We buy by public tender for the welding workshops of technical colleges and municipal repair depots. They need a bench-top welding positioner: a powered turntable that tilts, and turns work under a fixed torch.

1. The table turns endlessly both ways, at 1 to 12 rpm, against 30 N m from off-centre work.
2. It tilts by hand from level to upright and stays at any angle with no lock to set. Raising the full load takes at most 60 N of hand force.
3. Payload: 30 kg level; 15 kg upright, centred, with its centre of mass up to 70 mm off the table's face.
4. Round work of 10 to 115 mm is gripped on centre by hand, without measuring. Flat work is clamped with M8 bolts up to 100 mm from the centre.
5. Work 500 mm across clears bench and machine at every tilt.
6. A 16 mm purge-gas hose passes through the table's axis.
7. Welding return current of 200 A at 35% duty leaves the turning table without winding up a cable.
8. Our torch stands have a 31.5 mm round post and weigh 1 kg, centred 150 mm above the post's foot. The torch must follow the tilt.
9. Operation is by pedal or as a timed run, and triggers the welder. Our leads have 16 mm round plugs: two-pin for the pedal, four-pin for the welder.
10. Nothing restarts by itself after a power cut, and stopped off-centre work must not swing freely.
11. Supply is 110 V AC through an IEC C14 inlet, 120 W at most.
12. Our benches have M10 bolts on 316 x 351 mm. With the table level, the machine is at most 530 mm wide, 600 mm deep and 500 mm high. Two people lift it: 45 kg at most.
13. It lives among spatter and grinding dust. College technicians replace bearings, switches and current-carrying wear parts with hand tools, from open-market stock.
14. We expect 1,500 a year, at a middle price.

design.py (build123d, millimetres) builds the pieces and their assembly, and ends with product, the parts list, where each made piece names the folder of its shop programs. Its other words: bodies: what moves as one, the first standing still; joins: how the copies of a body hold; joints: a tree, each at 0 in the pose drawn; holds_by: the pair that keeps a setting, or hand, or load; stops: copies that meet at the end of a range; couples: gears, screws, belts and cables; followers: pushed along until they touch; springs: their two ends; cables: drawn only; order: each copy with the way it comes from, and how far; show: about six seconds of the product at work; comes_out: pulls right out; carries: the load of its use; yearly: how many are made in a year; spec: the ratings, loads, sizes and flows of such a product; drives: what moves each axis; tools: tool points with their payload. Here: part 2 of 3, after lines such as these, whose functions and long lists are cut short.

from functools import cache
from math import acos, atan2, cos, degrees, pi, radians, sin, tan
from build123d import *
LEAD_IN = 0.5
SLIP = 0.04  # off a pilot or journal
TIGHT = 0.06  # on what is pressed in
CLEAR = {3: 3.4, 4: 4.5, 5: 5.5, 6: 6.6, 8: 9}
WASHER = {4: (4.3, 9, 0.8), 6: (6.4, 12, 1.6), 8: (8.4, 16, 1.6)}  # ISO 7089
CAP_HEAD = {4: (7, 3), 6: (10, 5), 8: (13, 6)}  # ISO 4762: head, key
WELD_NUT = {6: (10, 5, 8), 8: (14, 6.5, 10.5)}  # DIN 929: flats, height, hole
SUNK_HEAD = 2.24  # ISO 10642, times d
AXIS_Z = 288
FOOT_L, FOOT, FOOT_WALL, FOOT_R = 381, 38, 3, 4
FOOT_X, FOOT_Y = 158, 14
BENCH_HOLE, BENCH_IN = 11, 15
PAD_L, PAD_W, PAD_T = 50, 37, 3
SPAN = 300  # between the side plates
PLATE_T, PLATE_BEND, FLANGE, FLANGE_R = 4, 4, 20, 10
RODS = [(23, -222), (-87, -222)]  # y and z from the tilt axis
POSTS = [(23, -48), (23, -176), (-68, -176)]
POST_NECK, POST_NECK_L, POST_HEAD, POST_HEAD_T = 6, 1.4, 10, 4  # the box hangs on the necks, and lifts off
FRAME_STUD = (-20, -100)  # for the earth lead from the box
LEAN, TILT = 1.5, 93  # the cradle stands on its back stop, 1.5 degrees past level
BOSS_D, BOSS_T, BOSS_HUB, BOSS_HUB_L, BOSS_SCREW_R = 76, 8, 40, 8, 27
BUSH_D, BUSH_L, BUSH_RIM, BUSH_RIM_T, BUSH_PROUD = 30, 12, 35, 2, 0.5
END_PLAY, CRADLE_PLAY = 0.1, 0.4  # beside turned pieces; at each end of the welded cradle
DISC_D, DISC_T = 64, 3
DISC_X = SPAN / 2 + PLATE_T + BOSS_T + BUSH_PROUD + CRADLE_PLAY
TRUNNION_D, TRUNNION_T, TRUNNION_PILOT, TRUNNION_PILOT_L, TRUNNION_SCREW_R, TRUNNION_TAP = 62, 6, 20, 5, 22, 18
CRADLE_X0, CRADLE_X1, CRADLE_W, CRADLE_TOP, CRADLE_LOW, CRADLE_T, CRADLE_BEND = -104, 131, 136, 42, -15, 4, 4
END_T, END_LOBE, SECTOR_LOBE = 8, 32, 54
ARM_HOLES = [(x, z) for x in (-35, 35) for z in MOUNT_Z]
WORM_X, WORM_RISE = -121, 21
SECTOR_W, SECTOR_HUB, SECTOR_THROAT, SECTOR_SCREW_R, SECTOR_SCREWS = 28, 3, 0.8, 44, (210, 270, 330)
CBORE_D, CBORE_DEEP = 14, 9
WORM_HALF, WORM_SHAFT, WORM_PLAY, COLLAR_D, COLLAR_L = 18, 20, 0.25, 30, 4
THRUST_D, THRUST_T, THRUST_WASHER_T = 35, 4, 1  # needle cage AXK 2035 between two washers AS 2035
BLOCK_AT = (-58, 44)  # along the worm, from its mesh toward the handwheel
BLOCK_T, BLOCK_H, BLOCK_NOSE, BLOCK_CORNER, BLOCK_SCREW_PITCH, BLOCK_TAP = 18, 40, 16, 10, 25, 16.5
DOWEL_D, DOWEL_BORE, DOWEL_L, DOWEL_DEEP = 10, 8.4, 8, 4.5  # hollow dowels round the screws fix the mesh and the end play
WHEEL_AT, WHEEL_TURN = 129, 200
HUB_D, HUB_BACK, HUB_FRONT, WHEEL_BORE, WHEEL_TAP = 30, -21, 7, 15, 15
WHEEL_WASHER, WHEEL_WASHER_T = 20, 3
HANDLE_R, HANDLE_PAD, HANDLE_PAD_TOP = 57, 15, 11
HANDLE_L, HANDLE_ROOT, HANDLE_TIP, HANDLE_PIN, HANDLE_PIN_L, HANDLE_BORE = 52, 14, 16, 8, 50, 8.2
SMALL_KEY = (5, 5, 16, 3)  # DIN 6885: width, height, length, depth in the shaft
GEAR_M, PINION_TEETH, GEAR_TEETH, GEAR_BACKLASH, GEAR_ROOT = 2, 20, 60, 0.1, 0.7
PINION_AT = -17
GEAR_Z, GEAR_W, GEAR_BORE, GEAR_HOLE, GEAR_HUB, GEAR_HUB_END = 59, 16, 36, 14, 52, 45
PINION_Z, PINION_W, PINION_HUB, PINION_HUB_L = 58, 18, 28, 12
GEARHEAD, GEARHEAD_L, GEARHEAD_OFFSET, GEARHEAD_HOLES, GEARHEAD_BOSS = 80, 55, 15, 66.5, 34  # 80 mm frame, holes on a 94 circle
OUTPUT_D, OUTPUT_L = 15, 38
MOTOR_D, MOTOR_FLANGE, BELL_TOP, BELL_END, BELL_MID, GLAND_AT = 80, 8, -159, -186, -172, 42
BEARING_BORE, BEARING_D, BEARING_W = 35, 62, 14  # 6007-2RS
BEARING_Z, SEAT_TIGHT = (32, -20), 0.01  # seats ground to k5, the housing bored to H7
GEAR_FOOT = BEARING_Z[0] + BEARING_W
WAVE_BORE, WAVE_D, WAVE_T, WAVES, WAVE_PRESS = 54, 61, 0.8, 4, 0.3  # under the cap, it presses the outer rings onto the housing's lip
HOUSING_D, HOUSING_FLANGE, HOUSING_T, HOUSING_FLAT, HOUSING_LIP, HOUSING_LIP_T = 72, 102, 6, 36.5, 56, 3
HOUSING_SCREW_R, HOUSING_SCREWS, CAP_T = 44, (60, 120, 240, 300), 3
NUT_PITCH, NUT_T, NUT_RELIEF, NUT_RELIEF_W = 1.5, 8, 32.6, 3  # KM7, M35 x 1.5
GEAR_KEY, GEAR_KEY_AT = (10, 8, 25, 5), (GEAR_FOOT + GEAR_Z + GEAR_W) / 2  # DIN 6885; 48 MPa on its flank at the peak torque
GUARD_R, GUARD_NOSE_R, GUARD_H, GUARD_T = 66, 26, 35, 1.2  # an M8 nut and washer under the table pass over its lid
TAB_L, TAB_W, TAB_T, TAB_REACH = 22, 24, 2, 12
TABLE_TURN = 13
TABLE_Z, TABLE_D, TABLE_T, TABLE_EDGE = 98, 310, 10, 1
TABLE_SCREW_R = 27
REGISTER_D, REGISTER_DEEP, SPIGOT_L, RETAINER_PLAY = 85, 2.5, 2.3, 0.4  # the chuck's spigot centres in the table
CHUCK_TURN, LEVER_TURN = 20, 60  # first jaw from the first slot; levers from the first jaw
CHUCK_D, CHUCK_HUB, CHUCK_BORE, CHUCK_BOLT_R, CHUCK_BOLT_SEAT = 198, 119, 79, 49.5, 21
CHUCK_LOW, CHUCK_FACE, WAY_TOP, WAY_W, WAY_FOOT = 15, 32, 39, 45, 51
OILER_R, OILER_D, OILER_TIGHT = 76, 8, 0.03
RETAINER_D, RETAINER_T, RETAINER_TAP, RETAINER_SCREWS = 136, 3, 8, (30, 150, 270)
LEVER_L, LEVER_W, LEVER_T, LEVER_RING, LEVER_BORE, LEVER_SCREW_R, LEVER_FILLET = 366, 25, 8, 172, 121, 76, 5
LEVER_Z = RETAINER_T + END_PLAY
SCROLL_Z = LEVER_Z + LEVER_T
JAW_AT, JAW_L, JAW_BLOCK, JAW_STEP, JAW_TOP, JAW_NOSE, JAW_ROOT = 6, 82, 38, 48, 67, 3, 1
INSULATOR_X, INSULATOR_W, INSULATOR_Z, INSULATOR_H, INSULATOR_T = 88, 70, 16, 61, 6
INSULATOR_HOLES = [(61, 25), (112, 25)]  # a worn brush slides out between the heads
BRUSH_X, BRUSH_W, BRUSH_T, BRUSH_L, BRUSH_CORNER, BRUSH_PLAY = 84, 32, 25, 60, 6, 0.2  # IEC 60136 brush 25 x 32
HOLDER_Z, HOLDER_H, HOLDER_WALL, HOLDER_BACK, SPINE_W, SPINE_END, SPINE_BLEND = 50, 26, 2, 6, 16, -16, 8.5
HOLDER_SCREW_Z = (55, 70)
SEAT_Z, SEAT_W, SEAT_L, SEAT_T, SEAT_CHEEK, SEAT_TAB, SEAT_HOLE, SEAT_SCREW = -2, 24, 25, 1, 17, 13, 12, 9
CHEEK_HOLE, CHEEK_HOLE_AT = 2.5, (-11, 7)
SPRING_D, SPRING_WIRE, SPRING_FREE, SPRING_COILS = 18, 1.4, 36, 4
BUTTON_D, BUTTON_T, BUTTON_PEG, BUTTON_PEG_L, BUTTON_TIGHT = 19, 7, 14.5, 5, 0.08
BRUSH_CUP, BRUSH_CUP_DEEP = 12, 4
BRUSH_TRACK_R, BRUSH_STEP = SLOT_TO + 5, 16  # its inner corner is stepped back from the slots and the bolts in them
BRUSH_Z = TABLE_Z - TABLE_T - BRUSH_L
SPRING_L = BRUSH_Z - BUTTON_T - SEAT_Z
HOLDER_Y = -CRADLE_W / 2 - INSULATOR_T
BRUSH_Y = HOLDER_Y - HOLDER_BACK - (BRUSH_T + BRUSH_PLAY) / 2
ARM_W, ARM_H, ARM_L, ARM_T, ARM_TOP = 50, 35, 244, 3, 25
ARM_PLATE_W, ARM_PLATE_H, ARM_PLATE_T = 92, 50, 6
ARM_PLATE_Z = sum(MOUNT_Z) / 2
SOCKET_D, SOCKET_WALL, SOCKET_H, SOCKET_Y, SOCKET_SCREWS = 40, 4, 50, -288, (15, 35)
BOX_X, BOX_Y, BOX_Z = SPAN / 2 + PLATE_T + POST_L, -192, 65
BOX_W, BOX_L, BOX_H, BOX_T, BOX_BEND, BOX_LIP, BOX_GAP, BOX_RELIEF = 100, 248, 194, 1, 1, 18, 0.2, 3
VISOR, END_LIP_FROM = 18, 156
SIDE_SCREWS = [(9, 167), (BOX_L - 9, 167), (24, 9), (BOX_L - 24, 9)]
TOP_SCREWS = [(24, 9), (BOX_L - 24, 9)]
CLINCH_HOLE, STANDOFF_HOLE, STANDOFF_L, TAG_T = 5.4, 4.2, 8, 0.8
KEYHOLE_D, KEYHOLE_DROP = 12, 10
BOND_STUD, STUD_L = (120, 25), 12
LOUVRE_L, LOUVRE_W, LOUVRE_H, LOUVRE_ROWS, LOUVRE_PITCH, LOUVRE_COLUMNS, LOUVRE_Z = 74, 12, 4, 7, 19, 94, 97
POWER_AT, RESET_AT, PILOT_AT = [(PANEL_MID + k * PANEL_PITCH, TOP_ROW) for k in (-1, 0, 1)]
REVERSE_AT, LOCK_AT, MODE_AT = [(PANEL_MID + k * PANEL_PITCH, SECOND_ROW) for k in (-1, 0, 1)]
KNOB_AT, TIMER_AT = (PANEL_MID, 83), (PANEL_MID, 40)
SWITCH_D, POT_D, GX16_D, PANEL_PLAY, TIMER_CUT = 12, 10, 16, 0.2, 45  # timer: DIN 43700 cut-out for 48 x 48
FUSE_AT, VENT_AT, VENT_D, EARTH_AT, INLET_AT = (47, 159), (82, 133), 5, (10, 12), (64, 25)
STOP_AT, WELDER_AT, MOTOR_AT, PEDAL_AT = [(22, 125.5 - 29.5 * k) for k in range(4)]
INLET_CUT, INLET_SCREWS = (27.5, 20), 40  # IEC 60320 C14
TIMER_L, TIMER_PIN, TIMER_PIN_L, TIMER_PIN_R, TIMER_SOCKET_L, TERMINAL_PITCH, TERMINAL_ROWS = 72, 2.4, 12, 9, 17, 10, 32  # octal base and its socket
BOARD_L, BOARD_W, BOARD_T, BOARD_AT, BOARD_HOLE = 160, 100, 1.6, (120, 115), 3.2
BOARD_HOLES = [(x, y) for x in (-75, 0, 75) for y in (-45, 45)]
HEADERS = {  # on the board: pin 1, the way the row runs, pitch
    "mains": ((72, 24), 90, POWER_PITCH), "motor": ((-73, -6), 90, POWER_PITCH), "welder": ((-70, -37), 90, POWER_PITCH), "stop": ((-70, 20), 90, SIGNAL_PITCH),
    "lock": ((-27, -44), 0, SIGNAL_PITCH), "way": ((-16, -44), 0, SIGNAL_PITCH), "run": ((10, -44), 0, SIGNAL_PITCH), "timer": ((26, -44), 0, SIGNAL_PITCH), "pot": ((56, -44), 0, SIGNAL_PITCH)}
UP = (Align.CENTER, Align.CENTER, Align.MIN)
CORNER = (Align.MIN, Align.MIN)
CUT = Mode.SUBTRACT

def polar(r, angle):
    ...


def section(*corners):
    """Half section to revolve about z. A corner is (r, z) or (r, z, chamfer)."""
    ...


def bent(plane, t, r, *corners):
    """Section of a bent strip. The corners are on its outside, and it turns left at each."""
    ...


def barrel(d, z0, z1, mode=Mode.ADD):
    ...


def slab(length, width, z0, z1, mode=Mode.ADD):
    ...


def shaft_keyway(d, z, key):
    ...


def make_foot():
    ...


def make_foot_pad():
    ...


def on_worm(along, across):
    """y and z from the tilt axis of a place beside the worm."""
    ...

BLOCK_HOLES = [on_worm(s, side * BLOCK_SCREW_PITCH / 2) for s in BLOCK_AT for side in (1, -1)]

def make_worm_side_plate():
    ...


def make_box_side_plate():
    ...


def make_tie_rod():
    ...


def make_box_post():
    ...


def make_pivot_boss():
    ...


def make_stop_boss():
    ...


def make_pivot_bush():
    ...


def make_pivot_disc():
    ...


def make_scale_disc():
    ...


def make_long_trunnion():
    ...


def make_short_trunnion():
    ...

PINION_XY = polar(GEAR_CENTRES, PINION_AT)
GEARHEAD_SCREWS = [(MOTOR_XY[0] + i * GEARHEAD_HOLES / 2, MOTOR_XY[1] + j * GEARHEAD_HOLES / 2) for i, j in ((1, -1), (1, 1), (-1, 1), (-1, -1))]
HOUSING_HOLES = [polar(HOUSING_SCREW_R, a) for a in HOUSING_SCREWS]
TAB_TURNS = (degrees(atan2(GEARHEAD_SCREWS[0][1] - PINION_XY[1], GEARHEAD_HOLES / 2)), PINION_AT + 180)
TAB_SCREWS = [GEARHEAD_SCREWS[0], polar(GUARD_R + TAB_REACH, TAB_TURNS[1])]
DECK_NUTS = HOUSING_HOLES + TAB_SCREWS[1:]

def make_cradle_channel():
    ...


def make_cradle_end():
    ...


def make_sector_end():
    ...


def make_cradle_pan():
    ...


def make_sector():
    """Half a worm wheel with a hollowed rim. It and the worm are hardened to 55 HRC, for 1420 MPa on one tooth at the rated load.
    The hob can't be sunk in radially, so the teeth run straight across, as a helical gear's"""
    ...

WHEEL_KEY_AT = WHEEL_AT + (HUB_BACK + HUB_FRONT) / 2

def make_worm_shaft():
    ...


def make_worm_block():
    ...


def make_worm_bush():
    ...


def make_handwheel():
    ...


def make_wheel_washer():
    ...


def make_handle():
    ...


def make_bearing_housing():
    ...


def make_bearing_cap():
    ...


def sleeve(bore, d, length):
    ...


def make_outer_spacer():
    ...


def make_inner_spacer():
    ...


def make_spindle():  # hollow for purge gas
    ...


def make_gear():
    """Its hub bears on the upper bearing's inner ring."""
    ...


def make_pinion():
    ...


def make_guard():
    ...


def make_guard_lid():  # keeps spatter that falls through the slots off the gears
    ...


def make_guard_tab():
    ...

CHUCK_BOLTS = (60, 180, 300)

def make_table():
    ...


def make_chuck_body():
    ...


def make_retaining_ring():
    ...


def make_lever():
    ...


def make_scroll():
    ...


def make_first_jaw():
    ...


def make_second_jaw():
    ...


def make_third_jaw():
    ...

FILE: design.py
# ---- Earth brush
def make_insulator():
    middle = Vector(INSULATOR_X, INSULATOR_Z + INSULATOR_H / 2)
    with BuildPart() as plate:
        with BuildSketch():
            Rectangle(INSULATOR_W, INSULATOR_H)
            for d, places in ((6, INSULATOR_HOLES), (4, [(BRUSH_X, z) for z in HOLDER_SCREW_Z])):
                with Locations(*[Vector(*p) - middle for p in places]):
                    Circle(CLEAR[d] / 2, mode=CUT)
        extrude(amount=INSULATOR_T)
    return plate.part


POCKET_W, POCKET_T = BRUSH_W + BRUSH_PLAY, BRUSH_T + BRUSH_PLAY
HOLDER_W, HOLDER_T = BRUSH_W + 2 * HOLDER_WALL, HOLDER_BACK + BRUSH_T + HOLDER_WALL
HOLDER_HOLES = (*HOLDER_SCREW_Z, SEAT_Z - SEAT_SCREW)


def make_brush_holder():
    """Its back lies on z = 0; y is the height over the tilt axis."""
    with BuildPart() as holder:
        with BuildSketch() as outline:
            with Locations((0, HOLDER_Z)):
                Rectangle(HOLDER_W, HOLDER_H, align=(Align.CENTER, Align.MIN))
                Rectangle(SPINE_W, HOLDER_Z - SPINE_END, align=(Align.CENTER, Align.MAX))
            fillet(outline.vertices().group_by(Axis.Y)[1].sort_by(Axis.X)[1:3], SPINE_BLEND)
        extrude(amount=HOLDER_BACK)
        with Locations((0, HOLDER_Z + HOLDER_H / 2)):
            slab(HOLDER_W, HOLDER_H, HOLDER_BACK, HOLDER_T)
            slab(POCKET_W, HOLDER_H, HOLDER_BACK, HOLDER_BACK + POCKET_T, CUT)
        with Locations(*[(0, y) for y in HOLDER_HOLES]):
            barrel(4, 0, HOLDER_BACK, CUT)
    return holder.part


def make_spring_seat():
    """The spring stands on z = 0; the tab lies on the holder's spine at y = 0."""
    t, half, back = SEAT_T, SEAT_W / 2, -4 * SEAT_T
    with BuildPart() as seat:
        extrude(bent(Plane.XZ.offset(-back), t, t, (-half, SEAT_CHEEK), (-half, -t), (half, -t), (half, SEAT_CHEEK)), amount=SEAT_L + back, dir=(0, -1, 0))
        with BuildSketch(Plane.YZ):
            Polygon((-SEAT_L, 2 * t + 1), (back - 4, SEAT_CHEEK), (-SEAT_L, SEAT_CHEEK), align=None)
            with Locations(CHEEK_HOLE_AT):
                Circle(CHEEK_HOLE / 2)
        extrude(amount=half, both=True, mode=CUT)
        extrude(bent(Plane.YZ.offset(-SPINE_W / 2), t, t, (0, -SEAT_TAB), (0, 0), (back - 1, 0)), amount=SPINE_W, dir=(1, 0, 0))
        with Locations((0, -POCKET_T / 2)):
            Hole(SEAT_HOLE / 2)
        with Locations(Plane.XZ), Locations((0, -SEAT_SCREW)):
            Hole(CLEAR[4] / 2)
    return seat.part


def make_brush_spring():
    with BuildPart() as spring:
        barrel(SPRING_D, 0, SPRING_L)
        Hole(SPRING_D / 2 - SPRING_WIRE)
    return spring.part


def make_spring_button():
    """Keeps the welding current out of the spring."""
    stub, top = (BRUSH_CUP + BUTTON_TIGHT) / 2, BUTTON_T + BRUSH_CUP_DEEP - 0.5
    with BuildPart() as button:
        revolve(section((0, -BUTTON_PEG_L), (BUTTON_PEG / 2, -BUTTON_PEG_L, 1), (BUTTON_PEG / 2, 0), (BUTTON_D / 2, 0), (BUTTON_D / 2, BUTTON_T),
                        (stub, BUTTON_T), (stub, top, LEAD_IN), (0, top)), Axis.Z)
    return button.part


# ---- Torch arm
def make_arm():
    side = ARM_W / 2
    with BuildPart() as arm:
        extrude(bent(Plane.XZ, ARM_T, ARM_T, (side, -ARM_H), (side, 0), (-side, 0), (-side, -ARM_H)), amount=ARM_L, dir=(0, -1, 0))
    return arm.part


def make_arm_plate():
    with BuildPart() as plate:
        with BuildSketch():
            RectangleRounded(ARM_PLATE_W, ARM_PLATE_H, 2)
            with Locations(*[(x, z - ARM_PLATE_Z) for x, z in ARM_HOLES]):
                Circle(CLEAR[8] / 2, mode=CUT)
        extrude(amount=ARM_PLATE_T)
    return plate.part


def make_torch_socket():
    with BuildPart() as socket:
        barrel(SOCKET_D, 0, SOCKET_H)
        Hole(SOCKET_D / 2 - SOCKET_WALL)
        with BuildSketch(Plane.XZ):
            with Locations(*[(0, z) for z in SOCKET_SCREWS]):
                Circle(8 / 2)
        extrude(amount=SOCKET_D, mode=CUT)
    return socket.part


# ---- Control box: x from its back to its panel, y up, z away from the frame
KEYHOLES = [(y - BOX_Y, z + AXIS_Z - BOX_Z - (CLEAR[6] - POST_NECK) / 2) for y, z in POSTS]
STANDOFFS = [(BOARD_AT[0] + x, BOARD_AT[1] + y) for x, y in BOARD_HOLES]
INLET_HOLES = [(INLET_AT[0] + side * INLET_SCREWS / 2, INLET_AT[1]) for side in (-1, 1)]


def make_chassis():
    t, r, edge, inside = BOX_T, BOX_BEND, BOX_RELIEF, BOX_T + BOX_GAP
    with BuildPart() as box:
        extrude(bent(Plane.XZ.offset(-edge), t, r, (BOX_LIP, BOX_W), (0, BOX_W), (0, 0), (BOX_L, 0), (BOX_L, BOX_W), (BOX_L - BOX_LIP, BOX_W)), amount=BOX_H - 2 * edge, dir=(0, 1, 0))
        with Locations((BOX_L / 2, 0)):  # short lips on the end walls leave room for the brake's punch
            slab(BOX_L, 2 * END_LIP_FROM, BOX_W - edge, BOX_W, CUT)
        extrude(bent(Plane.YZ.offset(edge), t, r, (BOX_LIP, BOX_W), (0, BOX_W), (0, 0), (BOX_H, 0), (BOX_H, BOX_LIP)), amount=BOX_L - 2 * edge, dir=(1, 0, 0))
        with Locations((t / 2, BOX_H / 2), (BOX_L - t / 2, BOX_H / 2)):  # closed corners
            slab(t, BOX_H, edge, BOX_W - edge)
            with Locations((0, (END_LIP_FROM - edge / 2 - BOX_H) / 2)):
                slab(t, END_LIP_FROM - edge / 2, edge, BOX_W)
        with Locations((BOX_L / 2, t / 2)):
            slab(BOX_L - 2 * inside, t, edge, BOX_W - edge)
        with BuildSketch():
            with Locations(*KEYHOLES):
                with Locations((0, -KEYHOLE_DROP)):
                    Circle(KEYHOLE_D / 2)
                with Locations((0, -KEYHOLE_DROP / 2)):
                    SlotCenterToCenter(KEYHOLE_DROP, CLEAR[6], rotation=90)
            with Locations(*STANDOFFS):
                Circle(STANDOFF_HOLE / 2)
            with Locations(BOND_STUD):
                Circle(4 / 2)
        extrude(amount=t, mode=CUT)
        with BuildSketch(Plane.ZY.offset(-BOX_L)):  # panel
            with Locations(POWER_AT, RESET_AT, PILOT_AT, REVERSE_AT, LOCK_AT, MODE_AT):
                Circle((SWITCH_D + PANEL_PLAY) / 2)
            with Locations(KNOB_AT):
                Circle((POT_D + PANEL_PLAY) / 2)
            with Locations(TIMER_AT):
                Rectangle(TIMER_CUT, TIMER_CUT)
        extrude(amount=t, mode=CUT)
        with BuildSketch(Plane.ZY):  # back
            for d, places in ((GX16_D + PANEL_PLAY, [WELDER_AT, MOTOR_AT, PEDAL_AT, STOP_AT]), (SWITCH_D + PANEL_PLAY, [FUSE_AT]), (VENT_D, [VENT_AT]), (CLINCH_HOLE, [EARTH_AT]), (CLEAR[3], INLET_HOLES)):
                with Locations(*places):
                    Circle(d / 2)
            with Locations(INLET_AT):
                Rectangle(*INLET_CUT)
        extrude(amount=-t, mode=CUT)
        with Locations(*[(x, y, BOX_W) for x, y in SIDE_SCREWS], *[Pos(x, BOX_H, z) * Rot(-90, 0, 0) for x, z in TOP_SCREWS]):
            Hole(CLINCH_HOLE / 2, t)
    return box.part


LOUVRES = [(BOX_L / 2 + i * LOUVRE_COLUMNS / 2, LOUVRE_Z + (k - (LOUVRE_ROWS - 1) / 2) * LOUVRE_PITCH) for i in (-1, 1) for k in range(LOUVRE_ROWS)]


def make_cover(louvres=True):
    t, top = BOX_T, BOX_H + BOX_T
    with BuildPart() as hood:  # open downward; flat-sided as the turret's tool forms it
        with BuildSketch(Plane.YZ):
            Polygon((-LOUVRE_W / 2, 0), (LOUVRE_W / 2, 0), (-LOUVRE_W / 2, LOUVRE_H), align=None)
        extrude(amount=LOUVRE_L / 2, both=True)
        with BuildSketch(Plane.XZ):
            Trapezoid(LOUVRE_L, LOUVRE_H, 45, align=(Align.CENTER, Align.MIN))
        extrude(amount=LOUVRE_W, both=True, mode=Mode.INTERSECT)
    with BuildPart() as cover:
        extrude(bent(Plane.YZ, t, BOX_BEND / 2, (top, -BOX_W), (top, t), (0, t)), amount=BOX_L + VISOR, dir=(1, 0, 0))
        with BuildSketch():  # the side runs out to the visor
            Polygon((BOX_L, 0), (BOX_L + VISOR, 0), (BOX_L + VISOR, top - BOX_RELIEF), align=None)
        extrude(amount=t, mode=CUT)
        with Locations(*[(x, y, t) for x, y in SIDE_SCREWS], *[Pos(x, top, z - BOX_W) * Rot(-90, 0, 0) for x, z in TOP_SCREWS]):
            Hole(CLEAR[4] / 2, t)
        for z, mode in ((t, Mode.ADD), (0, CUT)) if louvres else ():
            with Locations(*[(x, y, z) for x, y in LOUVRES]):
                add(hood.part, mode=mode)
    return cover.part


def make_speed_board():
    with BuildPart() as board:
        with BuildSketch():
            Rectangle(BOARD_L, BOARD_W)
            with Locations(*BOARD_HOLES):
                Circle(BOARD_HOLE / 2, mode=CUT)
        extrude(amount=BOARD_T)
    return board.part


# ---- Bought: fasteners
def hexagon(flats, z):
    with BuildSketch(Plane.XY.offset(z)) as sketch:
        RegularPolygon(flats / 2, 6, major_radius=False)
    return sketch.sketch


@cache
def make_cap_screw(d, length):
    head, key = CAP_HEAD[d]
    with BuildPart() as screw:
        revolve(section((0, -length), (d / 2, -length, 0.1 * d), (d / 2, 0), (head / 2, 0), (head / 2, d, 0.09 * d), (0, d)), Axis.Z)
        extrude(hexagon(key, d), amount=-0.55 * d, mode=CUT)
    return screw.part


@cache
def make_sunk_screw(d, length):
    with BuildPart() as screw:
        revolve(section((0, -length), (d / 2, -length, 0.1 * d), (d / 2, (1 - SUNK_HEAD) * d / 2), (SUNK_HEAD * d / 2, 0), (0, 0)), Axis.Z)
        extrude(hexagon(0.63 * d, 0), amount=-0.44 * d, mode=CUT)
    return screw.part


@cache
def make_pan_screw(d, length):
    head, high = {3: (5.6, 2.4), 4: (8, 3.1)}[d]
    with BuildPart() as screw:
        revolve(section((0, -length), (d / 2, -length, 0.1 * d), (d / 2, 0), (head / 2, 0), (head / 2, high, high / 2), (0, high)), Axis.Z)
        with PolarLocations(0, 2, 0, 180):
            slab(head / 2, d / 5, high / 2, high, CUT)
    return screw.part


def make_set_screw(d, length):
    with BuildPart() as screw:
        revolve(section((0, -length), (d / 2, -length, 0.12 * d), (d / 2, 0), (0, 0)), Axis.Z)
        extrude(hexagon(d / 2, 0), amount=-d / 2, mode=CUT)
    return screw.part


@cache
def make_washer(bore, d, t):
    with BuildPart() as washer:
        barrel(d, 0, t)
        Hole(bore / 2)
    return washer.part


@cache
def make_nut(d, flats, high):
    with BuildPart() as nut:
        extrude(hexagon(flats, 0), amount=high)
        Hole(d / 2)
    return nut.part


def make_clinch_nut():
    with BuildPart() as nut:
        barrel(7.9, 0, 2)
        barrel(CLINCH_HOLE, -0.9, 0)
        Hole(4 / 2)
    return nut.part


@cache
def make_weld_nut(d):
    flats, high, hole = WELD_NUT[d]
    with BuildPart() as nut:
        extrude(hexagon(flats, 0), amount=high)
        barrel(hole - 0.1, -0.7, 0)
        Hole(d / 2)
    return nut.part


def make_stud(foot, foot_t):
    with BuildPart() as stud:
        revolve(section((0, 0), (4 / 2, 0), (4 / 2, STUD_L, 0.45), (0, STUD_L)), Axis.Z)
        barrel(foot, 0, foot_t)
    return stud.part


def make_key(key):
    with BuildPart() as part:
        extrude(shaft_keyway(2 * key[3], 0, key), amount=key[1])
    return part.part


def make_handle_pin():
    with BuildPart() as pin:
        revolve(section((0, -11), (3, -11, 0.6), (3, 0), (HANDLE_PIN / 2, 0), (HANDLE_PIN / 2, HANDLE_PIN_L), (6.5, HANDLE_PIN_L), (6.5, HANDLE_PIN_L + 5.5, 0.6), (0, HANDLE_PIN_L + 5.5)), Axis.Z)
        extrude(hexagon(4, HANDLE_PIN_L + 5.5), amount=-3, mode=CUT)
    return pin.part


# ---- Bought: drive
def make_inner_ring():
    return sleeve(BEARING_BORE, 44, BEARING_W)


def make_outer_ring():
    """With the balls and both seals."""
    with BuildPart() as ring:
        revolve(section((22.05, 0.5), (27, 0.5), (27, 0), (BEARING_D / 2, 0, 1), (BEARING_D / 2, BEARING_W, 1), (27, BEARING_W), (27, BEARING_W - 0.5), (22.05, BEARING_W - 0.5)), Axis.Z)
    return ring.part


def make_wave_washer():
    swing = (CRADLE_TOP + HOUSING_T - GEAR_FOOT + WAVE_PRESS - WAVE_T) / 2
    with BuildPart() as wave:
        for phase in range(0, 361, 45):
            with BuildSketch(Plane.XZ.rotated((0, 0, phase / WAVES))):
                with Locations((WAVE_BORE / 2, swing * (1 - cos(radians(phase))))):
                    Rectangle((WAVE_D - WAVE_BORE) / 2, WAVE_T, align=CORNER)
        loft()
    with BuildPart() as washer:
        with PolarLocations(0, WAVES):
            add(wave.part)
    return washer.part


def make_thrust_cage():
    """The needles in their cage, with the washer that turns."""
    cage, face = THRUST_WASHER_T, THRUST_T - THRUST_WASHER_T
    with BuildPart() as bearing:
        barrel(THRUST_D - 1, cage, face)
        barrel(THRUST_D, face, THRUST_T)
        Hole(WORM_SHAFT / 2)
    return bearing.part


def make_locknut():
    with BuildPart() as nut:
        revolve(section((BEARING_BORE / 2, -NUT_T), (26, -NUT_T), (26, -2), (22, 0), (BEARING_BORE / 2, 0)), Axis.Z)
        with PolarLocations(26, 4):
            slab(4, 5, -NUT_T, 0, CUT)
    return nut.part


GEARHEAD_TAPS = [(x - PINION_XY[0], y - PINION_XY[1]) for x, y in GEARHEAD_SCREWS]


def motor_square(z):
    with BuildSketch(Plane.XY.offset(z)) as sketch:
        with Locations((0, GEARHEAD_OFFSET)):
            RectangleRounded(GEARHEAD, GEARHEAD, 5)
    return sketch.sketch


def make_gearhead():
    """Tapped from its face."""
    with BuildPart() as case:
        extrude(motor_square(0), amount=-GEARHEAD_L)
        barrel(GEARHEAD_BOSS - 2 * SLIP, 0, 3)
        barrel(OUTPUT_D + 0.1, -30, 3, CUT)
        with Locations(*GEARHEAD_TAPS):
            barrel(6, -16, 0, CUT)
    return case.part


OUTPUT_KEY_AT = OUTPUT_L - PINION_W / 2 - 1


def make_gearhead_shaft():
    with BuildPart() as shaft:
        revolve(section((0, -29.9), (OUTPUT_D / 2, -29.9), (OUTPUT_D / 2, OUTPUT_L, LEAD_IN), (0, OUTPUT_L)), Axis.Z)
        extrude(shaft_keyway(OUTPUT_D, OUTPUT_KEY_AT, SMALL_KEY), amount=SMALL_KEY[1], mode=CUT)
    return shaft.part


def make_motor():
    with BuildPart() as motor:
        extrude(motor_square(-GEARHEAD_L), amount=-MOTOR_FLANGE)
        with Locations((0, GEARHEAD_OFFSET)):
            barrel(MOTOR_D, BELL_TOP, -GEARHEAD_L)
    return motor.part


def make_end_bell():
    with BuildPart() as bell:
        barrel(MOTOR_D, BELL_END, BELL_TOP)
        fillet(bell.edges().sort_by(Axis.Z)[0], 3)
        revolve(section((0, BELL_END), (0, BELL_END - 4), (14, BELL_END - 4, 1), (14, BELL_END - 1), (15.5, BELL_END - 1), (15.5, BELL_END)), Axis.Z)
        with GridLocations(MOTOR_D - 26, 0, 2, 1):  # over the brush holders' set screws
            barrel(3.5, BELL_END, BELL_END + 5, CUT)
        with GridLocations(0, MOTOR_D - 10, 1, 2):  # pockets for the through bolts
            barrel(16, BELL_END, BELL_END + 6, CUT)
        for angle, d in ((0, 18), (180, 18), (GLAND_AT, 12)):
            with Locations(Plane.YZ.rotated((0, 0, angle))), Locations((0, BELL_MID)):
                barrel(d, MOTOR_D / 2 - 6, MOTOR_D, CUT)
    return bell.part


def make_brush_cap():
    with BuildPart() as cap:
        revolve(section((0, -6), (9, -6), (9, 1.5, LEAD_IN), (6.5, 1.5), (6.5, 0.5), (0, 0.5)), Axis.Z)
        slab(9, 1.5, -1, 1, CUT)
    return cap.part


def make_motor_bolt():
    with BuildPart() as head:
        revolve(section((0, 0), (4.5, 0), (4.5, 3.5, 1.5), (0, 3.5)), Axis.Z)
        with PolarLocations(0, 2, 0, 180):
            slab(5, 1, 2, 4, CUT)
    return head.part


GLAND_L, LEAD_D = 19, 7


def make_gland():
    with BuildPart() as gland:
        revolve(section((0, -6), (6, -6), (6, 0), (7, 0), (7, GLAND_L, 2), (0, GLAND_L)), Axis.Z)
        extrude(hexagon(16, 0), amount=4)
        extrude(hexagon(16, 8), amount=7)
        barrel(LEAD_D, 0, GLAND_L, CUT)
    return gland.part


PLUG_L = 34


def make_motor_plug():
    """GX16 plug with its coupling ring and cord clamp, from the cord's end along z."""
    with BuildPart() as plug:
        revolve(section((0, 0), (5.5, 0), (5.5, 8), (7.5, 11), (7.5, 20), (9.5, 20, LEAD_IN), (9.5, 27, LEAD_IN), (8, 27), (8, 22), (0, 22)), Axis.Z)
        with PolarLocations(9.6, 30):  # knurl
            barrel(0.9, 23, 27, CUT)
        slab(17, 6, 1, 7)
        barrel(LEAD_D, 0, 8, CUT)
        barrel(12.5, 16, 22, CUT)
    return plug.part


def make_plug_insert():
    with BuildPart() as insert:
        barrel(12.5, 16, PLUG_L)
        with GridLocations(6, 0, 2, 1):
            barrel(2.5, 26, PLUG_L, CUT)
        with Locations((0, 6.25)):
            barrel(2.5, 24, PLUG_L, CUT)
    return insert.part

def make_oiler():
    shank = (OILER_D + OILER_TIGHT) / 2
    with BuildPart() as oiler:
        revolve(section((1.5, -7), (shank, -7, LEAD_IN), (shank, 0), (5, 0), (5, 1.5, LEAD_IN), (1.5, 1.5)), Axis.Z)
        Sphere(1.8)
    return oiler.part


def make_brush():
    with BuildPart() as brush:
        with BuildSketch(Plane.XZ) as outline:
            Rectangle(BRUSH_W, BRUSH_L, align=(Align.CENTER, Align.MIN))
            chamfer(outline.vertices().group_by(Axis.Y)[0], BRUSH_CORNER)
        extrude(amount=BRUSH_T / 2, both=True)
        barrel(BRUSH_CUP, 0, BRUSH_CUP_DEEP, CUT)
        with Locations((-BRUSH_X, -BRUSH_Y)):
            barrel(2 * BRUSH_TRACK_R, BRUSH_L - BRUSH_STEP, BRUSH_L, CUT)
    return brush.part


def make_lug():
    """Ring lug for the welder's return cable; it hangs from z = 0."""
    with BuildPart() as lug:
        barrel(12, -16, 0)
        barrel(10, -12, 0, CUT)
        with BuildSketch(Plane.YZ):
            with Locations((0, -29)):
                SlotOverall(30, 16, rotation=90)
            with Locations((0, -36)):
                Circle(8.4 / 2, mode=CUT)
        extrude(amount=1, both=True)
    return lug.part


# ---- Bought: panel parts; the panel's face is z = 0
def tags(count, pitch, z):
    with GridLocations(pitch, 0, count, 1):
        slab(0.8, 3, z - 5, z)


def make_toggle():
    with BuildPart() as switch:
        slab(16, 28, -21, -BOX_T)
        revolve(section((0, -BOX_T), (SWITCH_D / 2, -BOX_T), (SWITCH_D / 2, 8, LEAD_IN), (4, 8), (4, 6), (0, 6)), Axis.Z)
        with Locations(Pos(0, 0, 4) * Rot(11, 0, 0)):
            Cone(2, 2.7, 15, align=UP)
            with Locations((0, 0, 15)):
                Sphere(2.8)
        with GridLocations(0, 10, 1, 3):
            tags(2, 8, -21)
    return switch.part


def make_bezel(d, high):
    with BuildPart() as bezel:
        revolve(section((0, -18), (SWITCH_D / 2, -18), (SWITCH_D / 2, 0), (d / 2, 0), (d / 2 - 0.7, high, LEAD_IN), (0, high)), Axis.Z)
        tags(2, 6, -18)
    return bezel.part


def make_button(d, z, high):
    with BuildPart() as button:
        barrel(d, z, z + high)
        fillet(button.edges().sort_by(Axis.Z)[-1], 1)
    return button.part


def make_fuse_holder():
    with BuildPart() as holder:
        revolve(section((0, -30), (SWITCH_D / 2, -30), (SWITCH_D / 2, 0), (9, 0), (9, 5, 1), (7, 5), (6.5, 14, 1), (0, 14)), Axis.Z)
        with PolarLocations(7.2, 12):
            barrel(1.6, 6, 14, CUT)
        tags(2, 6, -30)
    return holder.part


def make_socket(pins):
    with BuildPart() as socket:
        revolve(section((0, -9), (GX16_D / 2, -9), (GX16_D / 2, 0), (9.5, 0), (9.5, 1.5), (GX16_D / 2, 1.5), (GX16_D / 2, 7, LEAD_IN), (6.5, 7), (6.5, -4), (0, -4)), Axis.Z)
        with Locations((0, -6.6)):  # key
            barrel(2, -4, 6)
        with PolarLocations(3.2, pins, 45 * (pins == 4)):
            barrel(2, -14, 4)
    return socket.part


def make_inlet():
    with BuildPart() as inlet:
        with BuildSketch():
            Polygon((-22, -4.5), (-13, -11), (13, -11), (22, -4.5), (22, 4.5), (13, 11), (-13, 11), (-22, 4.5), align=None)
            with GridLocations(INLET_SCREWS, 0, 2, 1):
                Circle(5)
                Circle(CLEAR[3] / 2, mode=CUT)
        extrude(amount=3)
        with BuildSketch():
            RectangleRounded(31, 23, 3)
        extrude(amount=4.5)
        slab(INLET_CUT[0] - 0.5, INLET_CUT[1] - 0.5, -15, 0)
        with BuildSketch(Plane.XY.offset(4.5)) as mouth:
            Rectangle(24.5, 16.5)
            chamfer(mouth.vertices().group_by(Axis.Y)[0], 4.5)
        extrude(amount=-17, mode=CUT)
        with Locations((-7, 2), (7, 2), (0, -2)):
            slab(2, 4, -22, 1)
    return inlet.part


def make_pot():
    with BuildPart() as pot:
        revolve(section((0, -15), (14, -15), (14, -BOX_T), (POT_D / 2, -BOX_T), (POT_D / 2, 5), (3, 5), (3, 16, LEAD_IN), (0, 16)), Axis.Z)
        tags(3, 7, -15)
    return pot.part


def make_knob():
    with BuildPart() as knob:
        revolve(section((9, 1), (15, 1), (15, 4), (13.5, 6), (13, 18, 1), (9, 18), (9, 17.5), (0, 17.5), (0, 16), (3, 16), (3, 6), (9, 6)), Axis.Z)
        with PolarLocations(17, 8):
            barrel(10, 6, 18, CUT)
        with PolarLocations(13.5, 1, 67.5):  # pointer
            slab(9, 0.8, 17.5, 18, CUT)
            slab(2, 0.8, 7, 18, CUT)
    return knob.part


def make_timer():
    with BuildPart() as timer:
        slab(48, 48, 0, 8)
        slab(TIMER_CUT - 0.4, TIMER_CUT - 0.4, -TIMER_L, 0)
        with Locations((0, 12)):
            slab(30, 12, 7, 8, CUT)
        with Locations((0, -9)):  # thumbwheels with their buttons
            slab(36, 18, 8, 10)
            with GridLocations(6.5, 0, 5, 1):
                slab(3.5, 6, 9, 10, CUT)
            with GridLocations(6.5, 13, 5, 2):
                slab(4, 2.5, 10, 12)
        with PolarLocations(TIMER_PIN_R, 8, 22.5):
            barrel(TIMER_PIN, -TIMER_L - TIMER_PIN_L, -TIMER_L)
    return timer.part


def make_timer_socket():
    rear = -TIMER_L - TIMER_SOCKET_L
    with BuildPart() as socket:
        slab(TIMER_CUT, TIMER_CUT, rear, -TIMER_L)
        with PolarLocations(TIMER_PIN_R, 8, 22.5):
            barrel(TIMER_PIN - TIGHT / 2, -TIMER_L - TIMER_PIN_L - 1, -TIMER_L, CUT)
        with GridLocations(TERMINAL_PITCH, TERMINAL_ROWS, 4, 2):  # screw terminals between barriers
            slab(8, TIMER_CUT - TERMINAL_ROWS, rear, rear + 6, CUT)
            barrel(6, rear + 3, rear + 6)
    return socket.part


def make_timer_display():
    with BuildPart() as display:
        with Locations((0, 12)):
            slab(30, 12, 7, 8)
    return display.part


def make_timer_cover():
    with BuildPart() as cover:
        slab(52, 52, 0, 15)
        chamfer(cover.edges().filter_by(Axis.Z) + cover.edges().group_by(Axis.Z)[-1], 1)
        slab(48 - TIGHT, 48 - TIGHT, 0, 13.5, CUT)
    return cover.part


def make_timer_clip():
    with BuildPart() as clip:
        slab(52, 52, -BOX_T - 8, -BOX_T)
        slab(TIMER_CUT - 0.4, TIMER_CUT - 0.4, -BOX_T - 8, 0, CUT)
    return clip.part


# ---- Where things stand
def at_plate(side, y, z, out=0):
    """On a side plate's inner face, or so far outward of it; z points outward."""
    return Pos(side * (SPAN / 2 + out), y, AXIS_Z + z) * Location(Plane(origin=(0, 0, 0), x_dir=(0, side, 0), z_dir=(side, 0, 0)))


def up(z):
    return Pos(0, 0, z)


FLIP, ACROSS, BACKWARD = Rot(180, 0, 0), Location(Plane.YZ), Location(Plane.XZ)
SIDES = (-1, 1)
cradle = up(AXIS_Z) * Rot(LEAN, 0, 0)
worm = Pos(WORM_X, *on_worm(0, 0)) * up(AXIS_Z) * Rot(90 - WORM_RISE, 0, 0)
crank = worm * Rot(0, 0, WHEEL_TURN)
grip = crank * Pos(HANDLE_R, 0, WHEEL_AT + HANDLE_PAD_TOP)
ends = [cradle * Pos(CRADLE_X0, 0, 0) * ACROSS * FLIP, cradle * Pos(CRADLE_X1, 0, 0) * ACROSS]
sector = cradle * Pos(WORM_X, 0, 0) * ACROSS
deck = cradle * up(CRADLE_TOP)
gearmotor = cradle * Pos(*PINION_XY, CRADLE_TOP - CRADLE_T)
bell = gearmotor * Pos(0, GEARHEAD_OFFSET, 0)
bell_ports = [bell * Rot(0, 0, a) * Pos(MOTOR_D / 2, 0, BELL_MID) * ACROSS for a in (0, 180, GLAND_AT)]
PINION_TURN = PINION_AT + 180 + 180 / PINION_TEETH
output = gearmotor * Rot(0, 0, PINION_TURN)
pinion = cradle * Pos(*PINION_XY, PINION_Z) * Rot(0, 0, PINION_TURN)
spindle = cradle * Rot(0, 0, TABLE_TURN)
table = spindle * up(TABLE_Z)
chuck = table * Rot(0, 0, CHUCK_TURN)
scroll = chuck * Rot(0, 0, LEVER_TURN)
jaws = [chuck * Rot(0, 0, a) * Pos(JAW_AT, 0, 0) for a in (0, 120, 240)]
back = cradle * Pos(0, -CRADLE_W / 2, 0) * BACKWARD
holder = back * Pos(BRUSH_X, 0, INSULATOR_T)
brush = cradle * Pos(BRUSH_X, BRUSH_Y, 0)
socket = cradle * Pos(0, SOCKET_Y, ARM_TOP)
plug = cradle * Location(Plane(origin=(106, -96, -34), z_dir=(0.85, -0.15, 0.5)))
lug = cradle * Pos(114, -100, -62) * Rot(0, -18, 0) * Rot(0, 0, 35)
box = Pos(BOX_X, BOX_Y, BOX_Z) * ACROSS
board = box * Pos(*BOARD_AT, STANDOFF_L)
cover_screws = [box * Pos(x, y, BOX_W) for x, y in SIDE_SCREWS] + [box * Pos(x, BOX_H, z) * Rot(-90, 0, 0) for x, z in TOP_SCREWS]


def front(place):
    return Pos(BOX_X + place[0], BOX_Y + BOX_L, BOX_Z + place[1]) * Rot(0, 0, 180) * BACKWARD


def rear(place):
    return Pos(BOX_X + place[0], BOX_Y, BOX_Z + place[1]) * BACKWARD


behind = up(-BOX_T) * FLIP
earth_tags = [rear(EARTH_AT) * behind * up(z) for z in (2, 6.5)]  # the supply's earth has the first nut to itself
shell_tag = rear(MOTOR_AT) * behind
bond_stud, frame_stud = box * Pos(*BOND_STUD, BOX_T) * FLIP, at_plate(1, *FRAME_STUD, PLATE_T)
bond_tag, frame_tag = bond_stud * up(BOX_T), frame_stud * up(1)
tag_seats = [*earth_tags, bond_tag, frame_tag]
thrusts = [worm * up(BLOCK_AT[0] + BLOCK_T / 2), worm * up(BLOCK_AT[1] - BLOCK_T / 2) * FLIP]
toggles = [front(POWER_AT), front(MODE_AT), front(REVERSE_AT) * Rot(0, 0, 180)]
tie_seats = [at_plate(s, *p, PLATE_T) for s in SIDES for p in RODS]
pivot_seats = [at_plate(s, 0, 0, DISC_X + DISC_T - SPAN / 2) for s in SIDES]
block_seats = [at_plate(-1, *p, PLATE_T) for p in BLOCK_HOLES]
arm_seats = [back * Pos(*p, ARM_PLATE_T) for p in ARM_HOLES]
post_seats = [at_plate(1, *p) * FLIP for p in POSTS]
gearhead_seats = [deck * Pos(*p, TAB_T * (p in TAB_SCREWS)) for p in GEARHEAD_SCREWS]
guard_seat = deck * Pos(*TAB_SCREWS[1], TAB_T)
insulator_seats = [back * Pos(*p, INSULATOR_T) for p in INSULATOR_HOLES]
holder_seats = [back * Pos(BRUSH_X, z) * FLIP for z in HOLDER_SCREW_Z]
wheel_seat = crank * up(WHEEL_AT + HUB_FRONT)
over = {d: up(size[2]) for d, size in WASHER.items()}

if __name__ == "__main__":
    washer = {d: make_washer(*size) for d, size in WASHER.items()}
    foot, pad, rod, post, bush = make_foot(), make_foot_pad(), make_tie_rod(), make_box_post(), make_pivot_bush()
    block, worm_bush, tab, inner_ring, outer_ring = make_worm_block(), make_worm_bush(), make_guard_tab(), make_inner_ring(), make_outer_ring()
    brush_cap, motor_bolt, clinch_nut, toggle, twin_socket = make_brush_cap(), make_motor_bolt(), make_clinch_nut(), make_toggle(), make_socket(2)
    thrust_cage, dowel = make_thrust_cage(), sleeve(DOWEL_BORE, DOWEL_D + SEAT_TIGHT, DOWEL_L)
    assembly = Compound(children=[
        *[Pos(s * FOOT_X, FOOT_Y, PAD_T + FOOT / 2) * foot for s in SIDES],  # Foot
        *[Pos(s * FOOT_X, FOOT_Y, 0) * Rot(0, 0, a) * Pos(0, FOOT_L / 2 - BENCH_IN, 0) * pad for s in SIDES for a in (0, 180)],  # Foot pad
        Pos(-SPAN / 2, 0, AXIS_Z) * ACROSS * make_worm_side_plate(),  # Worm side plate-1
        Pos(SPAN / 2, 0, AXIS_Z) * ACROSS * make_box_side_plate(),  # Box side plate-1
        *[Pos(0, y, AXIS_Z + z) * ACROSS * rod for y, z in RODS],  # Tie rod
        *[p * washer[8] for p in tie_seats],  # Tie washer
        *[p * over[8] * make_cap_screw(8, 25) for p in tie_seats],  # Tie screw
        at_plate(-1, 0, 0, PLATE_T) * make_pivot_boss(),  # Pivot boss-1
        at_plate(1, 0, 0, PLATE_T) * make_stop_boss(),  # Stop boss-1
        *[at_plate(s, 0, 0, PLATE_T + BOSS_T + BUSH_PROUD - BUSH_RIM_T) * bush for s in SIDES],  # Pivot bush
        *[at_plate(s, *polar(BOSS_SCREW_R, 45 + 90 * k)) * FLIP * make_cap_screw(6, 10) for s in SIDES for k in range(4)],  # Boss screw
        *[worm * up(s) * block for s in BLOCK_AT],  # Worm block
        *[p * FLIP * up(BLOCK_T) * worm_bush for p in thrusts],  # Worm bush
        *[p * make_washer(WORM_SHAFT, THRUST_D, THRUST_WASHER_T) for p in thrusts],  # Thrust washer
        *[p * thrust_cage for p in thrusts],  # Thrust cage
        *[at_plate(-1, *p, -DOWEL_DEEP) * dowel for p in BLOCK_HOLES],  # Block dowel
        *[p * washer[8] for p in block_seats],  # Block washer
        *[p * over[8] * make_cap_screw(8, 20) for p in block_seats],  # Block screw
        crank * make_worm_shaft(),  # Worm shaft-1
        crank * Pos(WHEEL_BORE / 2 - SMALL_KEY[3], 0, WHEEL_KEY_AT) * make_key(SMALL_KEY),  # Wheel key-1
        crank * up(WHEEL_AT) * make_handwheel(),  # Handwheel-1
        wheel_seat * make_wheel_washer(),  # Wheel washer-1
        wheel_seat * up(WHEEL_WASHER_T) * make_cap_screw(6, 16),  # Wheel screw-1
        grip * make_handle_pin(),  # Handle pin-1
        grip * up(END_PLAY) * make_handle(),  # Handle-1
        cradle * make_cradle_channel(),  # Cradle channel-1
        *[deck * Pos(*p, -CRADLE_T) * FLIP * make_weld_nut(6) for p in DECK_NUTS],  # Deck nut
        *[back * Pos(*p, -CRADLE_T) * FLIP * make_weld_nut(6) for p in INSULATOR_HOLES],  # Insulator nut
        *[back * Pos(*p, -CRADLE_T) * FLIP * make_weld_nut(8) for p in ARM_HOLES],  # Arm nut
        cradle * make_cradle_pan(),  # Cradle pan-1
        cradle * Pos(CRADLE_X0, 0, 0) * ACROSS * make_sector_end(),  # Sector end-1
        ends[1] * up(-END_T) * make_cradle_end(),  # Cradle end-1
        ends[0] * make_long_trunnion(),  # Long trunnion-1
        ends[1] * make_short_trunnion(),  # Short trunnion-1
        *[p * Pos(*polar(TRUNNION_SCREW_R, a), TRUNNION_T) * make_sunk_screw(6, 12) for p in ends for a in (0, 120, 240)],  # Trunnion screw
        sector * make_sector(),  # Sector-1
        *[sector * Pos(*polar(SECTOR_SCREW_R, a), CBORE_DEEP - SECTOR_W / 2) * FLIP * make_cap_screw(8, 30) for a in SECTOR_SCREWS],  # Sector screw
        pivot_seats[0] * up(-DISC_T) * Rot(0, 0, -LEAN) * make_scale_disc(),  # Scale disc-1
        pivot_seats[1] * up(-DISC_T) * make_pivot_disc(),  # Pivot disc-1
        *[p * washer[8] for p in pivot_seats],  # Pivot washer
        *[p * over[8] * make_cap_screw(8, 20) for p in pivot_seats],  # Pivot screw
        gearmotor * make_gearhead(),  # Gearhead-1
        gearmotor * make_motor(),  # Motor-1
        bell * make_end_bell(),  # End bell-1
        *[p * brush_cap for p in bell_ports[:2]],  # Motor brush cap
        *[bell * Pos(0, s * (MOTOR_D / 2 - 6), BELL_END + 6) * FLIP * motor_bolt for s in SIDES],  # Motor bolt
        bell_ports[2] * make_gland(),  # Motor gland-1
        plug * make_motor_plug(),  # Motor plug-1
        plug * make_plug_insert(),  # Plug insert-1
        output * make_gearhead_shaft(),  # Gearhead shaft-1
        *[p * washer[6] for p in gearhead_seats],  # Gearhead washer
        *[p * over[6] * make_cap_screw(6, 16) for p in gearhead_seats],  # Gearhead screw
        output * Pos(OUTPUT_D / 2 - SMALL_KEY[3], 0, OUTPUT_KEY_AT) * make_key(SMALL_KEY),  # Pinion key-1
        pinion * make_pinion(),  # Pinion-1
        pinion * Pos(-OUTPUT_D / 2 - 6, 0, -PINION_HUB_L / 2) * Rot(0, -90, 0) * make_set_screw(5, 6),  # Pinion screw-1
        deck * make_bearing_housing(),  # Bearing housing-1
        deck * up(HOUSING_T) * make_bearing_cap(),  # Bearing cap-1
        *[deck * Pos(*p, HOUSING_T + CAP_T) * make_cap_screw(6, 20) for p in HOUSING_HOLES],  # Housing screw
        *[cradle * up(z) * outer_ring for z in BEARING_Z],  # Outer ring
        *[spindle * up(z) * inner_ring for z in BEARING_Z],  # Inner ring
        cradle * up(BEARING_Z[1] + BEARING_W) * make_outer_spacer(),  # Outer spacer-1
        spindle * up(BEARING_Z[1] + BEARING_W) * make_inner_spacer(),  # Inner spacer-1
        cradle * up(GEAR_FOOT) * make_wave_washer(),  # Wave washer-1
        spindle * make_spindle(),  # Spindle-1
        spindle * up(BEARING_Z[1]) * make_locknut(),  # Locknut-1
        spindle * Pos(GEAR_BORE / 2 - GEAR_KEY[3], 0, GEAR_KEY_AT) * make_key(GEAR_KEY),  # Gear key-1
        spindle * up(GEAR_Z) * make_gear(),  # Gear-1
        deck * Rot(0, 0, PINION_AT) * make_guard(),  # Guard-1
        deck * Rot(0, 0, PINION_AT) * up(GUARD_H) * make_guard_lid(),  # Guard lid-1
        *[deck * Pos(*p) * Rot(0, 0, a) * tab for p, a in zip(TAB_SCREWS, TAB_TURNS)],  # Guard tab
        guard_seat * washer[6],  # Guard washer-1
        guard_seat * over[6] * make_cap_screw(6, 16),  # Guard screw-1
        table * make_table(),  # Table-1
        *[table * Pos(*polar(TABLE_SCREW_R, 45 + 90 * k), -REGISTER_DEEP) * make_sunk_screw(8, 20) for k in range(4)],  # Table screw
        chuck * make_chuck_body(),  # Chuck body-1
        chuck * Pos(*polar(OILER_R, CHUCK_BOLTS[2]), CHUCK_FACE) * make_oiler(),  # Oiler-1
        chuck * make_retaining_ring(),  # Retaining ring-1
        *[chuck * Pos(*polar(CHUCK_BOLT_R, a)) * FLIP * make_sunk_screw(3, 10) for a in RETAINER_SCREWS],  # Ring screw
        *[chuck * Pos(*polar(CHUCK_BOLT_R, a), CHUCK_BOLT_SEAT) * make_cap_screw(8, 30) for a in CHUCK_BOLTS],  # Chuck screw
        scroll * up(SCROLL_Z) * make_scroll(),  # Scroll-1
        scroll * up(LEVER_Z) * make_lever(),  # Lever-1
        *[scroll * Pos(*polar(LEVER_SCREW_R, 60 * k), LEVER_Z) * FLIP * make_sunk_screw(4, 12) for k in range(6)],  # Lever screw
        jaws[0] * make_first_jaw(),  # First jaw-1
        jaws[1] * make_second_jaw(),  # Second jaw-1
        jaws[2] * make_third_jaw(),  # Third jaw-1
        back * Pos(INSULATOR_X, INSULATOR_Z + INSULATOR_H / 2) * make_insulator(),  # Insulator-1
        *[p * washer[6] for p in insulator_seats],  # Insulator washer
        *[p * over[6] * make_cap_screw(6, 20) for p in insulator_seats],  # Insulator screw
        holder * make_brush_holder(),  # Brush holder-1
        *[p * washer[4] for p in holder_seats],  # Holder washer
        *[p * over[4] * make_cap_screw(4, 12) for p in holder_seats],  # Holder screw
        cradle * Pos(BRUSH_X, HOLDER_Y - HOLDER_BACK, SEAT_Z) * make_spring_seat(),  # Spring seat-1
        holder * Pos(0, HOLDER_HOLES[2], HOLDER_BACK + SEAT_T) * make_pan_screw(4, 6),  # Seat screw-1
        brush * up(SEAT_Z) * make_brush_spring(),  # Brush spring-1
        brush * up(BRUSH_Z - BUTTON_T) * make_spring_button(),  # Spring button-1
        brush * up(BRUSH_Z) * make_brush(),  # Brush-1
        lug * make_lug(),  # Earth lug-1
        back * Pos(0, ARM_PLATE_Z) * make_arm_plate(),  # Arm plate-1
        cradle * Pos(0, -CRADLE_W / 2 - ARM_PLATE_T, ARM_TOP) * make_arm(),  # Arm-1
        socket * make_torch_socket(),  # Torch socket-1
        *[socket * Pos(0, -SOCKET_D / 2 - 1, z) * BACKWARD * make_cap_screw(8, 12) for z in SOCKET_SCREWS],  # Clamp screw
        *[p * washer[8] for p in arm_seats],  # Arm washer
        *[p * over[8] * make_cap_screw(8, 20) for p in arm_seats],  # Arm screw
        *[at_plate(1, *p, PLATE_T) * post for p in POSTS],  # Box post
        *[p * washer[6] for p in post_seats],  # Post washer
        *[p * over[6] * make_cap_screw(6, 16) for p in post_seats],  # Post screw
        frame_stud * make_stud(5.5, 1),  # Frame stud-1
        bond_stud * make_stud(4, BOX_T),  # Bond stud-1
        box * make_chassis(),  # Chassis-1
        box * up(BOX_W) * make_cover(),  # Cover-1
        *[p * behind * clinch_nut for p in cover_screws],  # Clinch nut
        *[p * up(BOX_T) * make_pan_screw(4, 8) for p in cover_screws],  # Cover screw
        *[box * Pos(*p) * make_washer(3, STANDOFF_HOLE, STANDOFF_L) for p in STANDOFFS],  # Standoff
        board * make_speed_board(),  # Speed board-1
        *[box * Pos(*p, STANDOFF_L + BOARD_T) * make_pan_screw(3, 6) for p in STANDOFFS],  # Board screw
        toggles[0] * toggle,  # Power switch-1
        toggles[1] * toggle,  # Mode switch-1
        toggles[2] * toggle,  # Reversing switch-1
        *[p * make_washer(12.2, 18, 0.8) for p in toggles],  # Switch washer
        *[p * up(0.8) * make_nut(SWITCH_D, 14, 2.5) for p in toggles],  # Switch nut
        front(PILOT_AT) * make_bezel(15, 4),  # Pilot lamp-1
        front(PILOT_AT) * make_button(10.5, 4, 3),  # Pilot lens-1
        front(RESET_AT) * make_bezel(17, 5),  # Reset switch-1
        front(RESET_AT) * make_button(12, 5, 4),  # Reset button-1
        front(LOCK_AT) * make_bezel(17, 5),  # Lock switch-1
        front(LOCK_AT) * make_button(12, 5, 4),  # Lock button-1
        rear(FUSE_AT) * make_fuse_holder(),  # Fuse holder-1
        *[p * behind * make_nut(SWITCH_D, 14, 2.5) for p in (front(PILOT_AT), front(RESET_AT), front(LOCK_AT), rear(FUSE_AT))],  # Panel nut
        front(KNOB_AT) * make_pot(),  # Speed pot-1
        front(KNOB_AT) * make_nut(POT_D, 13, 2.5),  # Pot nut-1
        front(KNOB_AT) * make_knob(),  # Knob-1
        front(KNOB_AT) * make_button(18, 17.5, 1.2),  # Knob cap-1
        front(TIMER_AT) * make_timer(),  # Timer-1
        front(TIMER_AT) * make_timer_display(),  # Timer display-1
        front(TIMER_AT) * make_timer_cover(),  # Timer cover-1
        front(TIMER_AT) * make_timer_clip(),  # Timer clip-1
        front(TIMER_AT) * make_timer_socket(),  # Timer socket-1
        rear(WELDER_AT) * make_socket(4),  # Welder socket-1
        rear(MOTOR_AT) * twin_socket,  # Motor socket-1
        rear(PEDAL_AT) * twin_socket,  # Pedal socket-1
        rear(STOP_AT) * make_socket(3),  # Stop socket-1
        shell_tag * make_washer(GX16_D + PANEL_PLAY, 22, TAG_T),  # Shell tag-1
        *[rear(p) * behind * up(TAG_T * (p == MOTOR_AT)) * make_nut(GX16_D, 19, 3) for p in (WELDER_AT, MOTOR_AT, PEDAL_AT, STOP_AT)],  # Socket nut
        rear(INLET_AT) * make_inlet(),  # Mains inlet-1
        *[rear(p) * up(3) * make_pan_screw(3, 10) for p in INLET_HOLES],  # Inlet screw
        *[rear(p) * behind * make_nut(3, 5.5, 2.4) for p in INLET_HOLES],  # Inlet nut
        rear(EARTH_AT) * make_pan_screw(4, 16),  # Earth screw-1
        rear(EARTH_AT) * behind * clinch_nut,  # Earth boss-1
        *[p * make_washer(4.3, 9, TAG_T) for p in tag_seats],  # Earth tag
        *[p * up(TAG_T) * make_washer(4.3, 8, 0.5) for p in tag_seats],  # Earth washer
        *[p * up(TAG_T + 0.5) * make_nut(4, 7, 3.2) for p in tag_seats],  # Earth nut
    ])


# ---- The product
def spot(place, *point):
    return [round(v, 3) for v in (place * Pos(*point)).position]


def aim(place, *way):
    return [round(v, 6) for v in (place * Pos(*way)).position - place.position]


def copies(name, *numbers):
    return [f"{name}-{n}" for n in numbers]


def every(name, count):
    return copies(name, *range(1, count + 1))


def put(names, way, travel):
    return {"put": names if isinstance(names, list) else [names], "from": way, "travel": travel}


def inside(names, off, lift=0):
    """In through the box's open side, then along y onto its wall."""
    return {"put": names if isinstance(names, list) else [names], "path": [[0, off, 0], [BOX_W + 20, 0, 1.4 * lift]]}


def cable(d, finish, body, place, *points):
    ways = [Vector(*b) - Vector(*a) for a, b in zip(points[:1] + points[:-1], points[1:] + points[-1:])]
    return {"d": d, "finish": finish, "through": [[body, spot(place, *p), aim(place, *w.normalized())] for p, w in zip(points, ways)]}


def braid(y):
    """From the brush to the lug: sleeved, and bare at both ends."""
    whole = cable(6, "copper", "brush", cradle, (BRUSH_X + 13, BRUSH_Y + y, BRUSH_Z + 3), (BRUSH_X + 15.5, BRUSH_Y + y, BRUSH_Z - 2), (BRUSH_X + 18, BRUSH_Y + y, BRUSH_Z - 12),
                  (BRUSH_X + 20, BRUSH_Y + 1.2 * y - 1, -15), in_cradle(lug, 0, 0.55 * y, 14), in_cradle(lug, 0, 0.4 * y, 6), in_cradle(lug, 0, 0.2 * y, -2))
    return [whole, {"d": 7, "finish": "black fabric", "through": whole["through"][1:-1]}]


def wire(colour, d, *ends):
    """A wire in the box between two terminals; each terminal's z points the way the wire leaves it. Long wires pass over the board's parts."""
    (a, after), (b, before) = ([(box.inverse() * end * up(z)).position for z in (0, 7 * d)] for end in ends)
    middle = (after + before) / 2
    over_board = [Vector(middle.X, middle.Y, max(middle.Z, 0.65 * BOX_W))] * ((after - before).length > 70)
    points = [tuple(p) for p in (a, after, *over_board, before, b)]
    return cable(d, f"{colour} plastic", "frame", box, *points)

def header(name, pin):
    at, turn, pitch = HEADERS[name]
    return board * Pos(*at, BOARD_T) * Rot(0, 0, turn) * Pos((pin - 1) * pitch, 0)


def tag(place, x, y, z):
    return place * Pos(x, y, z) * FLIP


def lead_off(ring, r, angle):
    return ring * Rot(0, 0, angle) * Pos(r, 0, TAG_T / 2) * Rot(0, 30, 0)


def in_cradle(place, *point):
    return tuple((cradle.inverse() * place * Pos(*point)).position)


def thread(male, d, pitch, z0, z1, x=0, y=0):
    return {"male": male, "d": d, "pitch": pitch, "from": [x, y, z0], "to": [x, y, z1]}


BLUE, BLACK, BLACKENED, NICKEL, ZINC = "#35a7e8 paint", "#1c1c20 paint", "blackened steel", "nickel", "zinc steel"
S235, C45, FREE_CUTTING, DC01 = "mild steel S235", "steel C45", "free-cutting steel 11SMnPb30", "steel DC01"
MADE = {
    "Foot": (S235, BLUE), "Foot pad": (S235, BLUE), "Worm side plate": (S235, BLUE), "Box side plate": (S235, BLUE), "Tie rod": (FREE_CUTTING, BLACKENED),
    "Pivot boss": (FREE_CUTTING, BLACKENED), "Pivot bush": ("phosphor bronze", "bronze"), "Pivot disc": (S235, BLUE), "Scale disc": ("aluminium 5052-H32", "aluminium"),
    "Long trunnion": (C45, BLACKENED), "Short trunnion": (C45, BLACKENED),
    "Cradle channel": (S235, BLACK), "Cradle pan": (S235, BLACK), "Cradle end": (S235, BLACK), "Sector end": (S235, BLACK),
    "Sector": (C45, BLACKENED), "Worm shaft": (C45, BLACKENED), "Worm block": (S235, BLACKENED), "Worm bush": ("acetal (POM)", "#e4dfcc plastic"),
    "Handwheel": ("cast iron", "chrome"), "Handle": (FREE_CUTTING, "chrome"),
    "Bearing housing": ("cast iron", BLACKENED), "Bearing cap": (S235, BLACKENED), "Outer spacer": (S235, "steel"), "Inner spacer": (S235, "steel"), "Guard lid": (DC01, BLUE),
    "Spindle": (C45, "steel"), "Gear": (C45, "steel"), "Pinion": (C45, "steel"), "Guard": (DC01, BLUE), "Guard tab": (DC01, BLUE), "Table": (S235, BLACKENED),
    "Chuck body": ("cast iron", "#1f6f5c paint"), "Retaining ring": (S235, BLACKENED), "Scroll": (C45, BLACKENED), "Lever": (S235, BLACKENED),
    "First jaw": (C45, BLACKENED), "Second jaw": (C45, BLACKENED), "Third jaw": (C45, BLACKENED),
    "Insulator": ("phenolic laminate", "#d2ac22 plastic"), "Brush holder": ("aluminium 6061-T6", "aluminium"), "Spring seat": (DC01, NICKEL),
    "Brush spring": ("stainless steel 304", "stainless steel"), "Spring button": ("PTFE", "white plastic"),
    "Arm": (S235, BLACK), "Arm plate": (S235, BLACK), "Torch socket": (S235, BLACK),
    "Box post": (FREE_CUTTING, BLACKENED), "Chassis": (DC01, BLUE), "Cover": (DC01, BLUE), "Speed board": ("FR4", "green"), "Wheel washer": (S235, ZINC),
    "Stop boss": (C45, BLACKENED),
}
